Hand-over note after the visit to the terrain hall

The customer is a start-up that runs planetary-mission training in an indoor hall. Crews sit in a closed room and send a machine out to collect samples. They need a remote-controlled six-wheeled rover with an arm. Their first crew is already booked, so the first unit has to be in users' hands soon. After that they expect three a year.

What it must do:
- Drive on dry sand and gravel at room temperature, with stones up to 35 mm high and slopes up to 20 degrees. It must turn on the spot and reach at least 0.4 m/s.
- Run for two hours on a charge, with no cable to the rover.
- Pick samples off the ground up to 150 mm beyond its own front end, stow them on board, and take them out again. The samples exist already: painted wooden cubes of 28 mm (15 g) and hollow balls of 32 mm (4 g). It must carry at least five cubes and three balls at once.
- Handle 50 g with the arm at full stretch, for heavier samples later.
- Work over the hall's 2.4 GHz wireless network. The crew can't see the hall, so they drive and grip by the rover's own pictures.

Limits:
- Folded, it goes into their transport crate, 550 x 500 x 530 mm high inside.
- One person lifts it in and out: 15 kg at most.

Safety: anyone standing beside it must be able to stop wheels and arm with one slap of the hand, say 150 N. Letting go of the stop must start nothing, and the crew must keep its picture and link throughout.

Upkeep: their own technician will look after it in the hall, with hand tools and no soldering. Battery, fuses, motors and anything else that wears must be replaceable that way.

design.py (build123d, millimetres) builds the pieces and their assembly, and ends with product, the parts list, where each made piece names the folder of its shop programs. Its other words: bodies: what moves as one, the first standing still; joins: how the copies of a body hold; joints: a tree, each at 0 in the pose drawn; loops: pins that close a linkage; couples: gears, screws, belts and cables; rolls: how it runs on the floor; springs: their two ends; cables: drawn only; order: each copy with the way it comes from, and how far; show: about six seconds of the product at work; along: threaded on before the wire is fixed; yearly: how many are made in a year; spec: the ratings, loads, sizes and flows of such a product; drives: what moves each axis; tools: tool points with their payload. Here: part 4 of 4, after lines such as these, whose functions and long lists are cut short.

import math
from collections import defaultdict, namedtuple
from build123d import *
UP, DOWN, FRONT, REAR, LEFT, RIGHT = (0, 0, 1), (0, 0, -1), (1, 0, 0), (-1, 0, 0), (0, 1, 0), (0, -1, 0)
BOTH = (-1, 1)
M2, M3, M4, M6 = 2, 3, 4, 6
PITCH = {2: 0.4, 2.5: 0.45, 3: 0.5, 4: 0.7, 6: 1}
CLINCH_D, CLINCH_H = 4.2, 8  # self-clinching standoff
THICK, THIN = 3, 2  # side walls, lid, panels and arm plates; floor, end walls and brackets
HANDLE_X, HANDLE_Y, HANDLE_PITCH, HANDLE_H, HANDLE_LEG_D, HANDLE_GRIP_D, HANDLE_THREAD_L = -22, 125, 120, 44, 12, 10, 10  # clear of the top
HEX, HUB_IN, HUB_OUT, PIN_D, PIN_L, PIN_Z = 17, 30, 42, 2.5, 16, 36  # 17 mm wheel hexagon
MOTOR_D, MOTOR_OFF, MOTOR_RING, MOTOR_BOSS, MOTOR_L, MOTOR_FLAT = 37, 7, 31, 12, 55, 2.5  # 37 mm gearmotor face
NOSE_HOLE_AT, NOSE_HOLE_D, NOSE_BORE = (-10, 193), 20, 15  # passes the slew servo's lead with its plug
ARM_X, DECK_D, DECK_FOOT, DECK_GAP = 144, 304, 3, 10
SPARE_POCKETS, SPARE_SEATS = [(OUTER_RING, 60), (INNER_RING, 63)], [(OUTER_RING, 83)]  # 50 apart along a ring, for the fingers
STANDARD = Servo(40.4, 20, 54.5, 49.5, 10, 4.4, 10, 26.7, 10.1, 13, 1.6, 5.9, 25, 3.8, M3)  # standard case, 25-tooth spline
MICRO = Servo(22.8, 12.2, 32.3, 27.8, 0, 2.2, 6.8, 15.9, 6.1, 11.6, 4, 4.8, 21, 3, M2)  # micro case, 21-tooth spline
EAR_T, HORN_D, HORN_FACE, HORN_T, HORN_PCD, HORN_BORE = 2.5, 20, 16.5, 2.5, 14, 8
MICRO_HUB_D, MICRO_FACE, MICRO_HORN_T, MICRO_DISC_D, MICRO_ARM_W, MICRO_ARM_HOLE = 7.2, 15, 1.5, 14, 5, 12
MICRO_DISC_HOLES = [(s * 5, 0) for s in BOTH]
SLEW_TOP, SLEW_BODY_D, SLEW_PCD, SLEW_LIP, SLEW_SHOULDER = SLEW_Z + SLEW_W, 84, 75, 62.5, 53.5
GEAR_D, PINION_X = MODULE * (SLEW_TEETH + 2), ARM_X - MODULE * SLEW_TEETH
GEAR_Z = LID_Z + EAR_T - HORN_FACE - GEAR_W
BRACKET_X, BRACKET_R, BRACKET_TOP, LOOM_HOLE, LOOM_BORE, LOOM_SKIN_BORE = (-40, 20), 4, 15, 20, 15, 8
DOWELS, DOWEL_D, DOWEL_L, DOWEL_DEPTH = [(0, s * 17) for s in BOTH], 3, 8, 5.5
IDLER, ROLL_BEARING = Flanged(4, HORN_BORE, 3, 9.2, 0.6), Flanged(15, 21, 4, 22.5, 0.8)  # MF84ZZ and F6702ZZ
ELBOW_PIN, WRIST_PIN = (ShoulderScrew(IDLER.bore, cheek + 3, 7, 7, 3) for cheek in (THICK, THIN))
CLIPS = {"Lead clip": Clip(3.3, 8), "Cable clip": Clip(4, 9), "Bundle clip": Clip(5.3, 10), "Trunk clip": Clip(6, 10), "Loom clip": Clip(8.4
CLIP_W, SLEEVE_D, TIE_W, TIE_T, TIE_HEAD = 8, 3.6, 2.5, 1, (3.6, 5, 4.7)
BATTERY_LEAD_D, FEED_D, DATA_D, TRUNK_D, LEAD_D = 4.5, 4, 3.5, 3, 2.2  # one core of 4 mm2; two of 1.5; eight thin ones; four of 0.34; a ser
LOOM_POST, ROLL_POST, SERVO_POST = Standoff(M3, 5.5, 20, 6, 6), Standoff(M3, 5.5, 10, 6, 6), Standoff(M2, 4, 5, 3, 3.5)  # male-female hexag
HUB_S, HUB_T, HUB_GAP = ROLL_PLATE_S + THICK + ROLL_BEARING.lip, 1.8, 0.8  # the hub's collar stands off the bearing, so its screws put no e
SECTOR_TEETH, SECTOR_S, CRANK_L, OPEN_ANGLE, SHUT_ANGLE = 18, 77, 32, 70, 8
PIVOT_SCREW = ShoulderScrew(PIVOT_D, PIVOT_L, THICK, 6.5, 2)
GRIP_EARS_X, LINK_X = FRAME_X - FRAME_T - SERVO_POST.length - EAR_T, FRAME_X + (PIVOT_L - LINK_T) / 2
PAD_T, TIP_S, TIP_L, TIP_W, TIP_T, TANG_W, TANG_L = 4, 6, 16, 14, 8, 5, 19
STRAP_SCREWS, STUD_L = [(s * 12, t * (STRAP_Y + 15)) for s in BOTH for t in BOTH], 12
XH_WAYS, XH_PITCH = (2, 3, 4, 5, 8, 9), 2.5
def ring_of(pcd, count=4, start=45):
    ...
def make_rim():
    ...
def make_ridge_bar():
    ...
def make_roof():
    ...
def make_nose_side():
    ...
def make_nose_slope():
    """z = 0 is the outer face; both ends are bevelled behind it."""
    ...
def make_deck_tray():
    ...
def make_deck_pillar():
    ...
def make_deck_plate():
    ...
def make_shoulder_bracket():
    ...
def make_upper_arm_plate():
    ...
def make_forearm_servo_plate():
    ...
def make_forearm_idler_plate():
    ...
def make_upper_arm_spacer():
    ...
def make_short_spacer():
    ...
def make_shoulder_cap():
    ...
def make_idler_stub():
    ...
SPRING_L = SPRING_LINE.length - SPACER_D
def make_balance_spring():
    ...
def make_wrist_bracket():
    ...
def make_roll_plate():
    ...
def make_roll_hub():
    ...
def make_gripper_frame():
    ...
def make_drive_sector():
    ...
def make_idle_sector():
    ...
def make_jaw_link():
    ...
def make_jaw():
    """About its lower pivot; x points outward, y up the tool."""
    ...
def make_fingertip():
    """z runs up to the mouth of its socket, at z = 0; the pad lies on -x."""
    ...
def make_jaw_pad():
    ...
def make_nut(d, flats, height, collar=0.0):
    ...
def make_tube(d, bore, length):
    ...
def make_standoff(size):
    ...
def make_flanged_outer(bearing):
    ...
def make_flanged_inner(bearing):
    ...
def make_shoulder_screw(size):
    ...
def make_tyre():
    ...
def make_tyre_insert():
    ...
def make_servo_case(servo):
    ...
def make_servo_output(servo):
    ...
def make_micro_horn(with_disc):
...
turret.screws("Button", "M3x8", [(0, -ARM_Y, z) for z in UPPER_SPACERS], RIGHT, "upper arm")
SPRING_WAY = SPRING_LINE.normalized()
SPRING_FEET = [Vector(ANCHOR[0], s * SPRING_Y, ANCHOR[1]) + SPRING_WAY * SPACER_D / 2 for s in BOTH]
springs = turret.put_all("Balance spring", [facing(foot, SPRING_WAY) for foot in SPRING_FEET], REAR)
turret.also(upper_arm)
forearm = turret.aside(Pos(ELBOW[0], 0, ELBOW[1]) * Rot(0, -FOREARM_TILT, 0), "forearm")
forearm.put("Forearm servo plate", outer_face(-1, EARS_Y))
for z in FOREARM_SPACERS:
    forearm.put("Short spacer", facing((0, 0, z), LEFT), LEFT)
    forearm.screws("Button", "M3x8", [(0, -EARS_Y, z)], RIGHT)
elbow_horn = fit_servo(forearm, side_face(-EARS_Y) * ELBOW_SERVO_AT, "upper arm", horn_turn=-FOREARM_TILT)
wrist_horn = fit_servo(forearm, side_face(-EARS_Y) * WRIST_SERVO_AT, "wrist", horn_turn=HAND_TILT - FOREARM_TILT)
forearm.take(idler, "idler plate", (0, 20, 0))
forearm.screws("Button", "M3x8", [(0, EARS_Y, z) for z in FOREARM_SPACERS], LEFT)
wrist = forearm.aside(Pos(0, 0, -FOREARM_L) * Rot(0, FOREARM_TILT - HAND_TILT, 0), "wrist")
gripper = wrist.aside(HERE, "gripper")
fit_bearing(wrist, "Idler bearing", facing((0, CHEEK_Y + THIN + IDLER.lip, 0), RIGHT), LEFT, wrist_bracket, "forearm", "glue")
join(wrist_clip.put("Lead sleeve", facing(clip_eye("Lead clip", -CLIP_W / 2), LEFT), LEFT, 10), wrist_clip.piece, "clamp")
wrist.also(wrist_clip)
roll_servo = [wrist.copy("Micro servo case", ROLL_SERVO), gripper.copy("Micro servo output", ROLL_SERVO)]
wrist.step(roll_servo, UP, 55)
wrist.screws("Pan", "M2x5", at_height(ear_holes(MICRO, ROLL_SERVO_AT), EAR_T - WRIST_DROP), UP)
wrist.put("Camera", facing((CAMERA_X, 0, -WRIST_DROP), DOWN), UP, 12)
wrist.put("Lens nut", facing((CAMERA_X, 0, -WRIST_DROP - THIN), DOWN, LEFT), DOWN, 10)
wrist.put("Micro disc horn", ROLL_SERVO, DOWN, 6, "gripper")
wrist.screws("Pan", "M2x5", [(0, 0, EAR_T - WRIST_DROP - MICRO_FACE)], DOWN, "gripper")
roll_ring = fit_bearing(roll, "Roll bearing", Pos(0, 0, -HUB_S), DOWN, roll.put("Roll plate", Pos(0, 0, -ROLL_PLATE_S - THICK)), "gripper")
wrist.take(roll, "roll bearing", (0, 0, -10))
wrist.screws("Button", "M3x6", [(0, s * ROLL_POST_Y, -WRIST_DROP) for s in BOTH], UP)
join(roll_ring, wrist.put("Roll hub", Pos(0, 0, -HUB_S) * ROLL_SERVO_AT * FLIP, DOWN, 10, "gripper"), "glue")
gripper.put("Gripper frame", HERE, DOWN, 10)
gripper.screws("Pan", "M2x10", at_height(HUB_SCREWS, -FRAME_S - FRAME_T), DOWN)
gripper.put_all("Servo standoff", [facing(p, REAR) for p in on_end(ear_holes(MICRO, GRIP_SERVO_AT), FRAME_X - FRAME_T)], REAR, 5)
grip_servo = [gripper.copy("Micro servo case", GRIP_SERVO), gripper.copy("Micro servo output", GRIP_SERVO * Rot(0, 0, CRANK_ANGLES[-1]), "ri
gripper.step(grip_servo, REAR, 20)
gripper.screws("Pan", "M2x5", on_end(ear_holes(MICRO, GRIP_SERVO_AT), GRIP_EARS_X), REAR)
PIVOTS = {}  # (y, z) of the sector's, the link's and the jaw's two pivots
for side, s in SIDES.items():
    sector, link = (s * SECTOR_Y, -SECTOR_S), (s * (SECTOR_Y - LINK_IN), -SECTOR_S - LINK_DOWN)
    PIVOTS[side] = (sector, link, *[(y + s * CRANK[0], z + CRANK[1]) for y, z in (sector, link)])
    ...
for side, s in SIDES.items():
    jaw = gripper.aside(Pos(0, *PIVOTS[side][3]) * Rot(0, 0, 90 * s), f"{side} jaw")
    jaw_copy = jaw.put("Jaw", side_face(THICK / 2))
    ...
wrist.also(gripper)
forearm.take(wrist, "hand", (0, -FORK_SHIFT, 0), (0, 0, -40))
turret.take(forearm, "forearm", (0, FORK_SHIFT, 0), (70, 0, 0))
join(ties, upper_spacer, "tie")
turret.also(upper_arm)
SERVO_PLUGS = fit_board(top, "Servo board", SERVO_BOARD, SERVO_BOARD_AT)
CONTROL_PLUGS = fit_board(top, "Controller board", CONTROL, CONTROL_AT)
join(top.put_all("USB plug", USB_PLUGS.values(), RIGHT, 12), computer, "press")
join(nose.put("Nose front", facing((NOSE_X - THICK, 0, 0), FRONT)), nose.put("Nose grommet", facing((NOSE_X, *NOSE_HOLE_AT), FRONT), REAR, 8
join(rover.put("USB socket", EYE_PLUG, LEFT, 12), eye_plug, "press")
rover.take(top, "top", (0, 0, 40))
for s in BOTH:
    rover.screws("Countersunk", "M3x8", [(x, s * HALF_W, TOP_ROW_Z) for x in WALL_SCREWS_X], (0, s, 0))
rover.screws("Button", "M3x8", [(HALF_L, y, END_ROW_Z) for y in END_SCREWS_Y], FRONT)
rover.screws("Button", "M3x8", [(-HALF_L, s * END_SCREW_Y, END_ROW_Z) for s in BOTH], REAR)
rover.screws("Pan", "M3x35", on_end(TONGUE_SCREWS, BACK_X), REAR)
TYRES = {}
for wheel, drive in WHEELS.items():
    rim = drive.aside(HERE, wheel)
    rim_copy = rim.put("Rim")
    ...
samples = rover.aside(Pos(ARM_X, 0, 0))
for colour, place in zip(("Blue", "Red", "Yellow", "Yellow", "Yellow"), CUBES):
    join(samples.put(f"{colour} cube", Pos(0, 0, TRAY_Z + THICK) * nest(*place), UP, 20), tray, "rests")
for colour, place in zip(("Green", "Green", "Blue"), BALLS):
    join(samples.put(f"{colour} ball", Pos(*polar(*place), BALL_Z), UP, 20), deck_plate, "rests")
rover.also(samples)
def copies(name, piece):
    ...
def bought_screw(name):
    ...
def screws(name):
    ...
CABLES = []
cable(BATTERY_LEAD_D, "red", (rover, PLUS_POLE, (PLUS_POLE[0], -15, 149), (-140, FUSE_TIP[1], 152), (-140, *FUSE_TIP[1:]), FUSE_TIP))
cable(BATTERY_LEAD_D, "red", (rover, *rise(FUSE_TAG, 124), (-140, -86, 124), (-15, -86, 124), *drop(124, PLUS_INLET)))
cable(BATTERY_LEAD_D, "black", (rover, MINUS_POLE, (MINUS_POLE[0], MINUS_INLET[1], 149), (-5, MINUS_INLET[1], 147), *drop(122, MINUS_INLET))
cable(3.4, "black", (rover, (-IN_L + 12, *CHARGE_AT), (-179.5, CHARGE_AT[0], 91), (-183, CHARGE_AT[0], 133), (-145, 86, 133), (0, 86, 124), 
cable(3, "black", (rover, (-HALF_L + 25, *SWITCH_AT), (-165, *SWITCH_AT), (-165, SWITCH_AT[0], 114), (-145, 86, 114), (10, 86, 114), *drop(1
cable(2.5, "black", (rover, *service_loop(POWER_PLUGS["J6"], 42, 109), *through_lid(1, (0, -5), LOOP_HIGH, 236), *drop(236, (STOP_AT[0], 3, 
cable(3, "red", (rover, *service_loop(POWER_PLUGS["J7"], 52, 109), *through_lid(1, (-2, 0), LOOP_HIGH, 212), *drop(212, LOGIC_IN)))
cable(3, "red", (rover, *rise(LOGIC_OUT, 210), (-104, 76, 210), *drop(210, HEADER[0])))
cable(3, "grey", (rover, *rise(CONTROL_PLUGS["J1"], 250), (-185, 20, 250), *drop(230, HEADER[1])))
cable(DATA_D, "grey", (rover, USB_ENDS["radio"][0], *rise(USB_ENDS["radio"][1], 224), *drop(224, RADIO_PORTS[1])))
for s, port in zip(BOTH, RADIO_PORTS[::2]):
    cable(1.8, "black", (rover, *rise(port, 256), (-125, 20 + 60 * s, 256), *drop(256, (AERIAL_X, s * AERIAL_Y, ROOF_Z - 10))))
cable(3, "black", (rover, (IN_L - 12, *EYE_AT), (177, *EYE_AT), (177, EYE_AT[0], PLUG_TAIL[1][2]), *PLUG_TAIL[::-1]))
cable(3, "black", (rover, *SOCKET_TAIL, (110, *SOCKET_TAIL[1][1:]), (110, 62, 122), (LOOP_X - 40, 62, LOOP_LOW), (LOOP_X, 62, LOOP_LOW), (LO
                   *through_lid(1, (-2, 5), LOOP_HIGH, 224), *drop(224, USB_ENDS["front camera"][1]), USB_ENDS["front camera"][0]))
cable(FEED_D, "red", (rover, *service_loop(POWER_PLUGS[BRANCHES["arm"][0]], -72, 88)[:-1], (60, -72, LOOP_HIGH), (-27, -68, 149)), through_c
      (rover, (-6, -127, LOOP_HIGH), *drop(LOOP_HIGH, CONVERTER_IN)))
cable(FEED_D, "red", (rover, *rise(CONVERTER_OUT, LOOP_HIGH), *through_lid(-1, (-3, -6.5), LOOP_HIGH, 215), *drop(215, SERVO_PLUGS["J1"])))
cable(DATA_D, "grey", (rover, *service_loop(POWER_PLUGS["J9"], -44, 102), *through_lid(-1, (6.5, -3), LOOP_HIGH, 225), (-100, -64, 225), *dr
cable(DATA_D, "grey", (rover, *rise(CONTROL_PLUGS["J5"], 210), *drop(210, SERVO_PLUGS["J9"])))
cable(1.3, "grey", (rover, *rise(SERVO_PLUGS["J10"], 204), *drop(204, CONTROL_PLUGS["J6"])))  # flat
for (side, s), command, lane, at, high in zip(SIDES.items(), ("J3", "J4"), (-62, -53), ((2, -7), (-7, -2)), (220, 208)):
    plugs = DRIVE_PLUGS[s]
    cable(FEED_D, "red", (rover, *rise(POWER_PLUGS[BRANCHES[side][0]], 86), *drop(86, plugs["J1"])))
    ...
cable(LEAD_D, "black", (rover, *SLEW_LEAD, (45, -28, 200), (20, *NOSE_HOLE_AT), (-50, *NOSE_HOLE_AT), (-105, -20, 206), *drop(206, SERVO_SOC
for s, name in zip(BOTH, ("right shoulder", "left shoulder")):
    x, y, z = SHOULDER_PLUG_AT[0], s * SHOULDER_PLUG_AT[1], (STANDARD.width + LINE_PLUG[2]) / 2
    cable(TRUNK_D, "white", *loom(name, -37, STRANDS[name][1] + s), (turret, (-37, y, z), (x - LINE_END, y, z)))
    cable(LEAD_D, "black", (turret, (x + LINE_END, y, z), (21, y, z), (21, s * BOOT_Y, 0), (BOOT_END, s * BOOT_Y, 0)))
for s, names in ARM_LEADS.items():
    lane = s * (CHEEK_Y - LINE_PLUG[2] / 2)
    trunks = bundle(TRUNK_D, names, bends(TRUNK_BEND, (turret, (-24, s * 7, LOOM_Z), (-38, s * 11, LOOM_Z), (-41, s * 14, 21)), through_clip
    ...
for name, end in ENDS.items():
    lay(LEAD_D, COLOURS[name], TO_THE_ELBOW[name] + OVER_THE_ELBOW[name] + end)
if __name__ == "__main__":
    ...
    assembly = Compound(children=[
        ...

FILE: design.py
        *copies("Nose side", make_nose_side()),  # Nose side
        *copies("Ridge bar", make_ridge_bar()),  # Ridge bar
        *copies("Nose slope", make_nose_slope()),  # Nose slope
        *copies("Nose grommet", make_grommet(NOSE_HOLE_D, NOSE_BORE)),  # Nose grommet
        *copies("Roof", make_roof()),  # Roof
        *copies("Stop button", make_stop_button()),  # Stop button
        *copies("Stop button nut", make_nut(16, 19, 2.5)),  # Stop button nut
        *copies("Aerial socket", make_aerial_socket()),  # Aerial socket
        *copies("Aerial nut", make_nut(6.35, 7.9, 1.8)),  # Aerial nut
        *copies("Aerial", make_aerial()),  # Aerial
        *copies("Deck tray", make_deck_tray()),  # Deck tray
        *copies("Deck pillar", make_deck_pillar()),  # Deck pillar
        *copies("Deck plate", make_deck_plate()),  # Deck plate
        *copies("Shoulder bracket", make_shoulder_bracket()),  # Shoulder bracket
        *copies("Loom grommet", make_grommet(LOOM_HOLE, LOOM_BORE, LOOM_SKIN_BORE)),  # Loom grommet
        *copies("Short spacer", make_short_spacer()),  # Short spacer
        *copies("Upper arm plate", make_upper_arm_plate()),  # Upper arm plate
        *copies("Idler bearing outer ring", make_flanged_outer(IDLER)),  # Idler bearing outer ring
        *copies("Idler bearing inner ring", make_flanged_inner(IDLER)),  # Idler bearing inner ring
        *copies("Upper arm spacer", make_upper_arm_spacer()),  # Upper arm spacer
        *copies("Cable clip", make_clip("Cable clip")),  # Cable clip
        *copies("Bundle clip", make_clip("Bundle clip")),  # Bundle clip
        *copies("Trunk clip", make_clip("Trunk clip")),  # Trunk clip
        *copies("Cable tie", make_cable_tie()),  # Cable tie
        *copies("Line plug", make_line_plug()),  # Line plug
        *copies("Shoulder cap", make_shoulder_cap()),  # Shoulder cap
        *copies("Balance spring", make_balance_spring()),  # Balance spring
        *copies("Forearm servo plate", make_forearm_servo_plate()),  # Forearm servo plate
        *copies("Forearm idler plate", make_forearm_idler_plate()),  # Forearm idler plate
        *copies("Idler stub", make_idler_stub()),  # Idler stub
        *copies("Idler pin", make_shoulder_screw(ELBOW_PIN)),  # Idler pin
        *copies("Short idler pin", make_shoulder_screw(WRIST_PIN)),  # Short idler pin
        *copies("Wrist bracket", make_wrist_bracket()),  # Wrist bracket
        *copies("Lead clip", make_clip("Lead clip")),  # Lead clip
        *copies("Lead sleeve", make_tube(SLEEVE_D, LEAD_D, CLIP_W)),  # Lead sleeve
        *copies("Micro servo case", make_servo_case(MICRO)),  # Micro servo case
        *copies("Micro servo output", make_servo_output(MICRO)),  # Micro servo output
        *copies("Micro disc horn", make_micro_horn(with_disc=True)),  # Micro disc horn
        *copies("Micro arm horn", make_micro_horn(with_disc=False)),  # Micro arm horn
        *copies("Roll standoff", make_standoff(ROLL_POST)),  # Roll standoff
        *copies("Roll plate", make_roll_plate()),  # Roll plate
        *copies("Roll bearing outer ring", make_flanged_outer(ROLL_BEARING)),  # Roll bearing outer ring
        *copies("Roll bearing inner ring", make_flanged_inner(ROLL_BEARING)),  # Roll bearing inner ring
        *copies("Roll hub", make_roll_hub()),  # Roll hub
        *copies("Gripper frame", make_gripper_frame()),  # Gripper frame
        *copies("Servo standoff", make_standoff(SERVO_POST)),  # Servo standoff
        *copies("Drive sector", make_drive_sector()),  # Drive sector
        *copies("Jaw link", make_jaw_link()),  # Jaw link
        *copies("Idle sector", make_idle_sector()),  # Idle sector
        *copies("Pivot screw", make_shoulder_screw(PIVOT_SCREW)),  # Pivot screw
        *copies("Jaw", make_jaw()),  # Jaw
        *copies("Fingertip", make_fingertip()),  # Fingertip
        *copies("Jaw pad", make_jaw_pad()),  # Jaw pad
        *copies("Rim", make_rim()),  # Rim
        *copies("Tyre", make_tyre()),  # Tyre
        *copies("Tyre insert", make_tyre_insert()),  # Tyre insert
        *copies("Washer M6", make_tube(12, 6.4, 1.6)),  # Washer M6
        *copies("Wheel nut", make_nut(M6, 10, 5.2, 1.8)),  # Wheel nut
        *copies("Blue cube", make_cube()),  # Blue cube
        *copies("Red cube", make_cube()),  # Red cube
        *copies("Yellow cube", make_cube()),  # Yellow cube
        *copies("Green ball", make_ball()),  # Green ball
        *copies("Blue ball", make_ball()),  # Blue ball
        *screws("Black screw M3x10"),  # Black screw M3x10
        *screws("Button screw M3x10"),  # Button screw M3x10
        *screws("Button screw M3x5"),  # Button screw M3x5
        *screws("Button screw M3x6"),  # Button screw M3x6
        *screws("Button screw M3x8"),  # Button screw M3x8
        *screws("Button screw M4x10"),  # Button screw M4x10
        *screws("Button screw M4x16"),  # Button screw M4x16
        *screws("Cap screw M3x35"),  # Cap screw M3x35
        *screws("Countersunk screw M2x4"),  # Countersunk screw M2x4
        *screws("Countersunk screw M3x10"),  # Countersunk screw M3x10
        *screws("Countersunk screw M3x12"),  # Countersunk screw M3x12
        *screws("Countersunk screw M3x16"),  # Countersunk screw M3x16
        *screws("Countersunk screw M3x8"),  # Countersunk screw M3x8
        *screws("Pan screw M2.5x6"),  # Pan screw M2.5x6
        *screws("Pan screw M2x10"),  # Pan screw M2x10
        *screws("Pan screw M2x5"),  # Pan screw M2x5
        *screws("Pan screw M3x14"),  # Pan screw M3x14
        *screws("Pan screw M3x35"),  # Pan screw M3x35
        *screws("Pan screw M3x8"),  # Pan screw M3x8
        *screws("Set screw M4x5"),  # Set screw M4x5
    ])

# ---------------------------------------------------------------- product

SHEET, PLATE, STAINLESS, ACRYLIC, ACETAL = "aluminium 5052-H32", "aluminium 6061-T6", "stainless steel 303", "acrylic", "acetal (POM)"
BARE, BLACK, GLOSS = "aluminium", "#111113 paint", "#0b0b0d plastic"
MADE = {
    (SHEET, BARE): ["Floor", "Side wall", "Rear wall", "Front wall", "Lid", "Battery tray", "Battery strap"],
    (PLATE, BARE): ["Bottom rail", "Top rail", "Cross rail", "Corner block", "Cross member", "Bearing housing", "Bearing sleeve", "Hexagon hub", "Motor mount",
                    "Post", "Side bar", "Rear bar", "Front bar", "Ridge bar", "Roof bridge", "Cleat", "Tongue spacer", "Slew wheel", "Horn bush", "Shoulder cap", "Idler stub", "Roll hub"],
    (SHEET, BLACK): ["Deck tray", "Shoulder bracket", "Wrist bracket", "Gripper frame"],
    (PLATE, BLACK): ["Hood side", "Hood front", "Deck pillar", "Slew housing", "Clamp ring", "Turntable", "Upper arm plate", "Forearm servo plate", "Forearm idler plate",
                     "Upper arm spacer", "Short spacer", "Roll plate", "Jaw"],
    (STAINLESS, "stainless steel"): ["Axle", "Coupling"],
    (ACRYLIC, GLOSS): ["Side panel", "Rear panel", "Front panel", "Roof", "Nose side", "Nose slope", "Nose front", "Hood top", "Deck plate"],
    (ACETAL, "#e6e2d6 plastic"): ["Slew pinion", "Drive sector", "Idle sector", "Jaw link"],
    ("PA12", "#e8e4d8 plastic"): ["Rim"],
    ("PA12", "#6e1812 plastic"): ["Fingertip"],
    ("foam", "dark grey foam"): ["Battery pad", "Jaw pad"],
    ("felt", "grey felt"): ["Felt ring", "Slew felt"],
    ("spring steel", "blackened steel"): ["Balance spring"],
    ("FR4", "green"): ["Power board", "Drive board", "Servo board", "Controller board"],
}
CUBE_PAINT = {"Yellow": "#e8c010 paint", "Red": "#a01820 paint", "Blue": "#1c3c9c paint"}


def thread(male, d, pitch, z0, z1, at=(0, 0)):
    return {"male": male, "d": d, "pitch": pitch, "from": [*at, z0], "to": [*at, z1]}


def unit(name, material, finish, grams, *threads, **more):
    return {"bought": name, "material": material, "finish": finish, "grams": grams, **({"threads": list(threads)} if threads else {}), **more}


def panel_nut(name, d, pitch, height, grams):
    return unit(f"thin panel nut {name}, {height} thick, brass", "brass", "nickel", grams, thread(False, d, pitch, 0, height))


def standoff(size, grams):
    name = f"male-female hexagon standoff M{size.d} x {size.length} + {size.stud}, {size.flats} across flats, brass"
    return unit(name, "brass", "nickel", grams, thread(True, size.d, PITCH[size.d], -1.5 * PITCH[size.d], -size.stud), thread(False, size.d, PITCH[size.d], size.length, size.length - size.depth))


def micro_horn(name, holes, grams):
    threads = [thread(False, M2, PITCH[M2], MICRO_FACE, MICRO_FACE - MICRO_HORN_T, p) for p in holes]
    return unit(f"micro servo {name}, 21 teeth", "aluminium", BARE, grams, *threads)


def output_thread(servo):
    top_z = servo.up + servo.collar_h + servo.spline_h
    return thread(False, servo.screw, PITCH[servo.screw], top_z, top_z - 6)


GEARMOTOR = "gear motor 37 mm, 12 V, 100:1 spur, 60 rpm, 1 N m rated, 3 N m stall"
MOTOR_THREADS = [thread(False, M3, PITCH[M3], 0, -3.5, (x, y + MOTOR_OFF)) for x, y in ring_of(MOTOR_RING, 6, 30)]
BIG_SERVO = "hobby servo 40 x 20, digital, metal gears, output in two ball bearings, position wire, limp without pulses, 270 deg, 6 V, 2.6 N m stall"
SMALL_SERVO = "hobby servo 23 x 12, metal gears, position wire, limp without pulses, 180 deg, 6 V, 0.34 N m stall"
TYRE, SLEW_BEARING = "model truck tyre 145 x 66 for a 97 mm rim, with foam insert", "four-point ball bearing, thin section, sealed, 50 x 66 x 8"
IDLER_NAME, ROLL_BEARING_NAME = "flanged ball bearing MF84ZZ, 4 x 8 x 3", "flanged ball bearing F6702ZZ, 15 x 21 x 4"
PLUG_NAMES = {"XT60": "XT60 socket and plug, 30 A", "XT30": "XT30 socket and plug, 15 A", "VH2": "JST VH socket and plug, 2 pins, 10 A",
              **{f"XH{n}": f"JST XH socket and plug, {n} pins, 3 A" for n in XH_WAYS}}

BOUGHT = {
    **{name: {"bought": bought_screw(name), "finish": "blackened steel" if name.startswith("Black") else "stainless steel"} for name in PLACES if " screw M" in name},
    **{f"Clinch standoff M{d}": {"bought": f"STANDOFF M{d}x{CLINCH_H}"} for d in (2.5, 3)},
    "Clinch stud": {"bought": f"STUD M3x{STUD_L}"},
    "Loom standoff": standoff(LOOM_POST, 4.45),
    "Roll standoff": standoff(ROLL_POST, 2.23),
    "Servo standoff": standoff(SERVO_POST, 0.58),
    **{f"Plug {kind}": unit(name, "PA6", "yellow plastic" if "XT" in kind else "white plastic", {"XT60": 7, "XT30": 2, "VH2": 1.5, "XH8": 1.2, "XH9": 1.3}.get(kind, 0.6))
       for kind, name in PLUG_NAMES.items()},
    "Line plug": unit("Micro-Fit 3.0 in-line socket and plug, 4 pins, 5 A, on foam tape", "PA6", "black plastic", 1.6),
    "USB plug": unit("moulded USB-A plug", "PVC", "black plastic", 5),
    "USB socket": unit("moulded USB-A in-line socket of an extension lead", "PVC", "black plastic", 6),
    "Lock nut M3": {"bought": "ISO10511 M3"},
    "Wheel nut": {"bought": "ISO7040 M6", "finish": "blackened steel"},
    "Washer M6": {"bought": "ISO7089 M6", "finish": "blackened steel"},
    "Washer M3": {"bought": "ISO7089 M3", "finish": "stainless steel"},
    "Dowel": {"bought": f"ISO2338 {DOWEL_D}x{DOWEL_L}"},
    "Hub pin": {"bought": f"ISO2338 {PIN_D}x{PIN_L}"},
    "Pivot screw": unit("short-thread shoulder screw 4 x 4, M3 x 3", "stainless steel", "stainless steel", 1, thread(True, M3, PITCH[M3], 0, -THICK)),
    **{name: unit(f"shoulder screw 4 x {pin.length}, M3, 12.9", "steel", "blackened steel", grams, thread(True, M3, PITCH[M3], -1.5, -pin.thread))
       for name, pin, grams in (("Idler pin", ELBOW_PIN, 1.7), ("Short idler pin", WRIST_PIN, 1.6))},
    "Shaft circlip": unit("shaft circlip DIN 471 8 x 0.8, groove 7.6 x 0.9", "spring steel", "blackened steel", 0.24, flexible=True),
    "Bore circlip": unit("bore circlip DIN 472 22 x 1, groove 23 x 1.1", "spring steel", "blackened steel", 1, flexible=True),
    "Axle bearing outer ring": {"bought": "BEARING 608"},
    "Axle bearing inner ring": {"bought": "BEARING 608"},
    "Slew bearing outer ring": unit(SLEW_BEARING, "steel", "steel", 29),
    "Slew bearing inner ring": unit(SLEW_BEARING, "steel", "steel", 33),
    "Idler bearing outer ring": unit(IDLER_NAME, "steel", "steel", 0.35),
    "Idler bearing inner ring": unit(IDLER_NAME, "steel", "steel", 0.3),
    "Roll bearing outer ring": unit(ROLL_BEARING_NAME, "steel", "steel", 2.2),
    "Roll bearing inner ring": unit(ROLL_BEARING_NAME, "steel", "steel", 1.9),
    "Gearmotor": unit(GEARMOTOR, "steel", "zinc steel", 190, *MOTOR_THREADS),
    "Gearmotor shaft": unit(GEARMOTOR, "steel", "steel", 6),
    "Encoder gearmotor": unit(f"{GEARMOTOR}, with magnetic encoder", "steel", "zinc steel", 200, *MOTOR_THREADS),
    "Encoder gearmotor shaft": unit(f"{GEARMOTOR}, with magnetic encoder", "steel", "steel", 6),
    "Servo case": unit(BIG_SERVO, "PA6", "black plastic", 63.8),
    "Servo output": unit(BIG_SERVO, "steel", "steel", 1.2, output_thread(STANDARD)),
    "Servo horn": unit("servo disc horn, 25 teeth, 4 x M3 on 14", "aluminium", BARE, 2,
                       *[thread(False, M3, PITCH[M3], HORN_FACE, HORN_FACE - HORN_T, p) for p in ring_of(HORN_PCD)]),
    "Micro servo case": unit(SMALL_SERVO, "PA6", "black plastic", 13.1),
    "Micro servo output": unit(SMALL_SERVO, "brass", "brass", 0.7, output_thread(MICRO)),
    "Micro disc horn": micro_horn("disc horn 14, 2 x M2 on 10", MICRO_DISC_HOLES, 0.7),
    "Micro arm horn": micro_horn("arm horn, M2 at 12", [(MICRO_ARM_HOLE, 0)], 0.5),
    "Tyre": unit(TYRE, "rubber", "#463f33 rubber", 165),
    "Tyre insert": unit(TYRE, "foam", "dark grey foam", 14),
    "Battery": unit("LiFePO4 battery block 12.8 V 10 Ah, with 30 A protection board and thermistor", "ABS", "black plastic", 1250),
    "Servo converter": unit("step-down converter 12 V to 6.3 V (adjustable), 15 A, cased", "aluminium", BARE, 70),
    "Logic converter": unit("step-down converter 12 V to 5 V, 3 A, cased", "ABS", "black plastic", 25),
    "Radio": unit("wireless network module 2.4 GHz, 5 V, two aerial ports", "ABS", "grey plastic", 35),
    "Computer": unit("single-board computer 85 x 56, 5 V", "FR4", "green", 46),
    "Camera": unit("miniature USB camera 14 x 14, 5 V, lens barrel M8 x 0.5", "ABS", "black plastic", 4, thread(True, 8, 0.5, 0, 7)),
    "Lens nut": panel_nut("M8x0.5, hexagon 11", 8, 0.5, 2.5, 1.1),
    "Main switch": unit("round rocker switch, hole 23, on-off, 16 A 250 V", "PA6", "black plastic", 8.5),
    "Charge socket": unit("GX aviation connector, 16 mm panel socket, 2 pins, 125 V, 7 A", "zinc", "nickel", 10, thread(True, 16, 1, 0, 11.5)),
    "Socket nut": panel_nut("M16x1, hexagon 19", 16, 1, 2.5, 2.4),
    "Fuse holder": unit("panel fuse holder 6.3 x 32, with 30 A fuse", "PA6", "black plastic", 11, thread(True, 15, 1, 0, -12)),
    "Fuse holder nut": panel_nut("M15x1, hexagon 18", 15, 1, 2.5, 2.2),
    "Stop button": unit("latching stop push button, 16 mm, red, 1 NC, 3 A", "PA6", "red plastic", 9, thread(True, 16, 1, 0, -14)),
    "Stop button nut": panel_nut("M16x1, hexagon 19", 16, 1, 2.5, 2.4),
    "Aerial socket": unit("RP-SMA bulkhead socket with sealing foot", "brass", "black plastic", 4, thread(True, 6.35, 0.706, 0, -10), thread(True, 6.35, 0.706, 9, 3)),
    "Aerial nut": panel_nut("1/4-36, hexagon 7.9", 6.35, 0.706, 1.8, 0.35),
    "Aerial": unit("stub aerial 2.4 GHz with knuckle, RP-SMA", "ABS", "black plastic", 6, thread(False, 6.35, 0.706, 3, 9)),
    "Lid handle": unit(f"round aluminium handle, {HANDLE_PITCH} between its M4 threads, {HANDLE_H} high", "aluminium", BARE, 45,
                       *[thread(False, M4, PITCH[M4], 0, HANDLE_THREAD_L, (s * HANDLE_PITCH / 2, 0)) for s in BOTH]),
    "Lid grommet": unit("rubber grommet for a 25 mm hole, 25 x 19, 3 mm panel", "rubber", "black rubber", 3.1, flexible=True),
    "Loom grommet": unit("blind rubber grommet for a 20 mm hole, 20 x 15, 3 mm panel, its skin pierced", "rubber", "black rubber", 2.3, flexible=True),
    "Nose grommet": unit("rubber grommet for a 20 mm hole, 20 x 15, 3 mm panel", "rubber", "black rubber", 2.2, flexible=True),
    **{name: unit(f"nylon P-clip {clip.bore} mm, {CLIP_W} wide, M3, black", "PA6", "black plastic", grams) for (name, clip), grams in zip(CLIPS.items(), (0.3, 0.3, 0.4, 0.4, 0.5))},
    "Cable tie": unit("cable tie 2.5 x 100, nylon, 80 N", "PA66", "black plastic", 0.3, flexible=True),
    "Lead sleeve": unit("stretch-on rubber cable sleeve 2 x 3.4, cut to 8", "rubber", "black rubber", 0.06, flexible=True),
    **{f"{colour} cube": unit("painted wooden sample cube 28 mm", "beech", paint, 15, prop=True) for colour, paint in CUBE_PAINT.items()},
    **{f"{colour} ball": unit("hollow sample ball 32 mm", "PP", finish, 4, prop=True) for colour, finish in (("Green", "#58c078 plastic"), ("Blue", "#1e8cc8 plastic"))},
}


def hinge(name, on, moves, bench, at, axis, **more):
    return {"name": name, "type": "hinge", "on": on, "moves": moves, "at": bench.point(at), "axis": bench.way(axis), **more}


def drive_of(joint, pair, rated, peak, speed):
    return {"joint": joint, "by": pair, "rated": rated, "peak": peak, "speed": speed}


UNFOLDED = {"elbow": 90}
product = {
    "name": "Six-wheeled sample rover with arm",
    "yearly": 3,
    "pieces": {
        **{name: {"folder": name.lower().replace(" ", "_"), "material": material, "finish": finish} for (material, finish), names in MADE.items() for name in names},
        **BOUGHT,
    },
    "bodies": dict(BODIES),
    # The 608 and slew bearings and the hub pins sit in transition fits, drawn at nominal size; shoulders, circlips, clamps and rims keep them
    # Standoffs and studs are clinched; a Plug is a soldered socket with its cable plug pushed home, and a Line plug's tape has no thickness
    # The glue of the idlers and the roll hub is retaining compound
    # Threadlocker, on every screw of the wheel drives, slew and arm and on none that touches acrylic, has no join of its own
    "joins": JOINS,
    "joints": [
        *[hinge(wheel, "chassis", wheel, rover, drive.point((0, 0, 0)), LEFT) for wheel, drive in WHEELS.items()],
        hinge("slew", "chassis", "turret", rover, (ARM_X, 0, SLEW_TOP), UP, range=[-135, 135]),
        hinge("slew pinion", "chassis", "slew pinion", rover, (PINION_X, 0, GEAR_Z), UP),
        hinge("shoulder", "turret", "upper arm", turret, (0, 0, 0), LEFT, range=[-50, 100], after=UNFOLDED),
        hinge("elbow", "upper arm", "forearm", forearm, (0, 0, 0), RIGHT, range=[0, 170]),
        hinge("wrist", "forearm", "wrist", wrist, (0, 0, 0), RIGHT, range=[-90, 90], after=UNFOLDED),
        hinge("roll joint", "wrist", "gripper", wrist, (0, 0, -HUB_S), UP, range=[-90, 90], after=UNFOLDED),
        hinge("grip", "gripper", "right sector", gripper, (LINK_X, *PIVOTS["right"][0]), FRONT, range=[0, OPEN_ANGLE - SHUT_ANGLE], after=UNFOLDED),
        hinge("left sector", "gripper", "left sector", gripper, (LINK_X, *PIVOTS["left"][0]), FRONT),
        *[hinge(f"{side} link", "gripper", f"{side} link", gripper, (LINK_X, *PIVOTS[side][1]), FRONT) for side in SIDES],
        *[hinge(f"{side} jaw", f"{side} sector", f"{side} jaw", gripper, (LINK_X, *PIVOTS[side][2]), FRONT) for side in SIDES],
    ],
    "loops": [{"between": [f"{side} jaw", f"{side} link"], "at": gripper.point((LINK_X, *PIVOTS[side][3])), "axis": gripper.way(FRONT)} for side in SIDES],
    "couples": [
        {"follows": "slew pinion", "drive": "slew", "ratio": -1, "between": ["Slew pinion-1", "Slew wheel-1"]},
        {"follows": "left sector", "drive": "grip", "ratio": -1, "between": ["Idle sector-1", "Drive sector-1"]},
    ],
    "springs": [{"copy": copy, "from": ["turret", turret.point(foot)], "to": ["upper arm", turret.point(foot + SPRING_WAY * SPRING_L)]}
                for copy, foot in zip(springs, SPRING_FEET)],
    "rolls": {"along": FRONT, "wheels": [[wheel, tyre] for wheel, tyre in TYRES.items()]},
    "drives": [
        *[drive_of(wheel, pair, 1, 3, 360) for wheel, pair in MOTORS.items()],
        drive_of("slew", pinion.pair, 0.8, 2.4, 45),
        drive_of("shoulder", SHOULDER_SERVOS[-1].pair, 1.7, 5.2, 45),
        drive_of("elbow", elbow_horn.pair, 0.85, 2.6, 60),
        drive_of("wrist", wrist_horn.pair, 0.85, 2.6, 90),
        drive_of("roll joint", roll_servo, 0.11, 0.34, 90),
        drive_of("grip", grip_servo, 0.11, 0.34, 62),
    ],
    "tools": [{"on": "Gripper frame-1", "at": gripper.point((0, 0, PIVOTS["right"][3][1] - TIP_S - TIP_L / 2)), "payload_kg": 0.05}],
    # Rails
    #   battery  12.8 V, 30 A  battery, panel fuse, power board J1 (4 mm2); its peak is 19 A: both bridges at their limit of 5 A, the arm stalled, and the logic
    #   charge   14.6 V, 3 A   charge socket to J8, through a diode and a 5 A blade fuse: the socket's pins are dead, and a reversed charger is blocked
    #   logic    12.8 V, 2 A   behind a blade fuse and the main switch (J5): J7 to the 5 V, 3 A converter, which feeds the computer and through it the controller, radio and cameras
    #   motive   12.8 V, 30 A  behind relay K1, in three branches, each with a shunt and a 10 A blade fuse (1.5 mm2): J4 right wheels, J2 left wheels, J3 servo converter
    #   servo    6.3 V, 15 A   servo converter to servo board J1 (1.5 mm2); each branch (0.34 mm2) has a resettable fuse that holds 1.1 A and trips under the 2.5 A of a stall (0.35 and 1 A for a micro servo)
    # Stop
    #   The button (J6) lies in the coil of K1 and of its holding relay. It drops wheels and servos, and the arm sags; computer and controller stay on.
    #   The holding contact returns through a transistor that the controller keeps on (ENABLE): it, or its watchdog, drops the relays too.
    #   Releasing the button starts nothing. While RUN is low the controller sends no pulses; when told, it gives START, and the servos have power but stay limp.
    #   It then reads their position wires, which are live only now, and begins each servo's pulses at the place read.
    #   A servo that lags its pulses for half a second loses them, and a side whose wheels stand, or whose current stays at the limit, for two; if the current remains, ENABLE falls.
    # Drivers and inputs
    #   wheel motors    a bridge a side, limited to 5 A by a shunt, its amplifier and a comparator, and for each motor a resettable fuse that holds 1.85 A (1.6 A at 40 C): drive board J3 to J5 (0.75 mm2)
    #   drive commands  controller J3 (right) and J4 (left) to drive board J2, which also brings back the encoders
    #   encoders        on the rear and front motors, to drive board J6 and J7
    #   servos          servo board J2 wrist, J3 elbow, J4 and J5 shoulder, J6 roll, J7 grip, J8 slew; each has its own bridge and potentiometer
    #                   pulses from controller J5 to servo board J9, positions from J10 to controller J6; the two shoulder servos are trimmed to each other by these
    #   battery voltage, the three branch currents, RUN, START and ENABLE   power board J9 to controller J2
    #   link            controller J1 to the computer's header; radio and cameras to its USB sockets, the forward camera by an extension lead that unplugs in the hull; radio to both aerials by coaxial leads
    "cables": CABLES,
    # For service 20 screws come out of the walls, and the top lifts 200 mm on its leads' loops, where they unplug: battery, fuses, boards and motors then lie open.
    # The roof opens the housing. An arm servo comes out at its Line plug, once its lead's clips and ties are opened, and the loom stays.
    "order": rover.steps,
    "show": [
        {"move": {"roll": 260}, "seconds": 1.2},
        {"move": {"shoulder": 77.5, "elbow": 76, "wrist": -6.5, "roll joint": 60}, "seconds": 1.4},
        {"move": {"grip": 38}, "seconds": 0.6},
        {"move": {"shoulder": 5, "elbow": 100, "wrist": -70, "roll joint": 0}, "seconds": 1.1},
        {"move": {"slew": SPARE_POCKETS[0][1]}, "seconds": 0.8},
        {"move": {"shoulder": 16, "elbow": 40, "wrist": -32}, "seconds": 0.9},
        {"move": {"grip": 22}, "seconds": 0.3},
    ],
    "spec": {"grams": 13200, "size": [475, 444, 471], "volts": 12.8, "run_hours": 2},
}
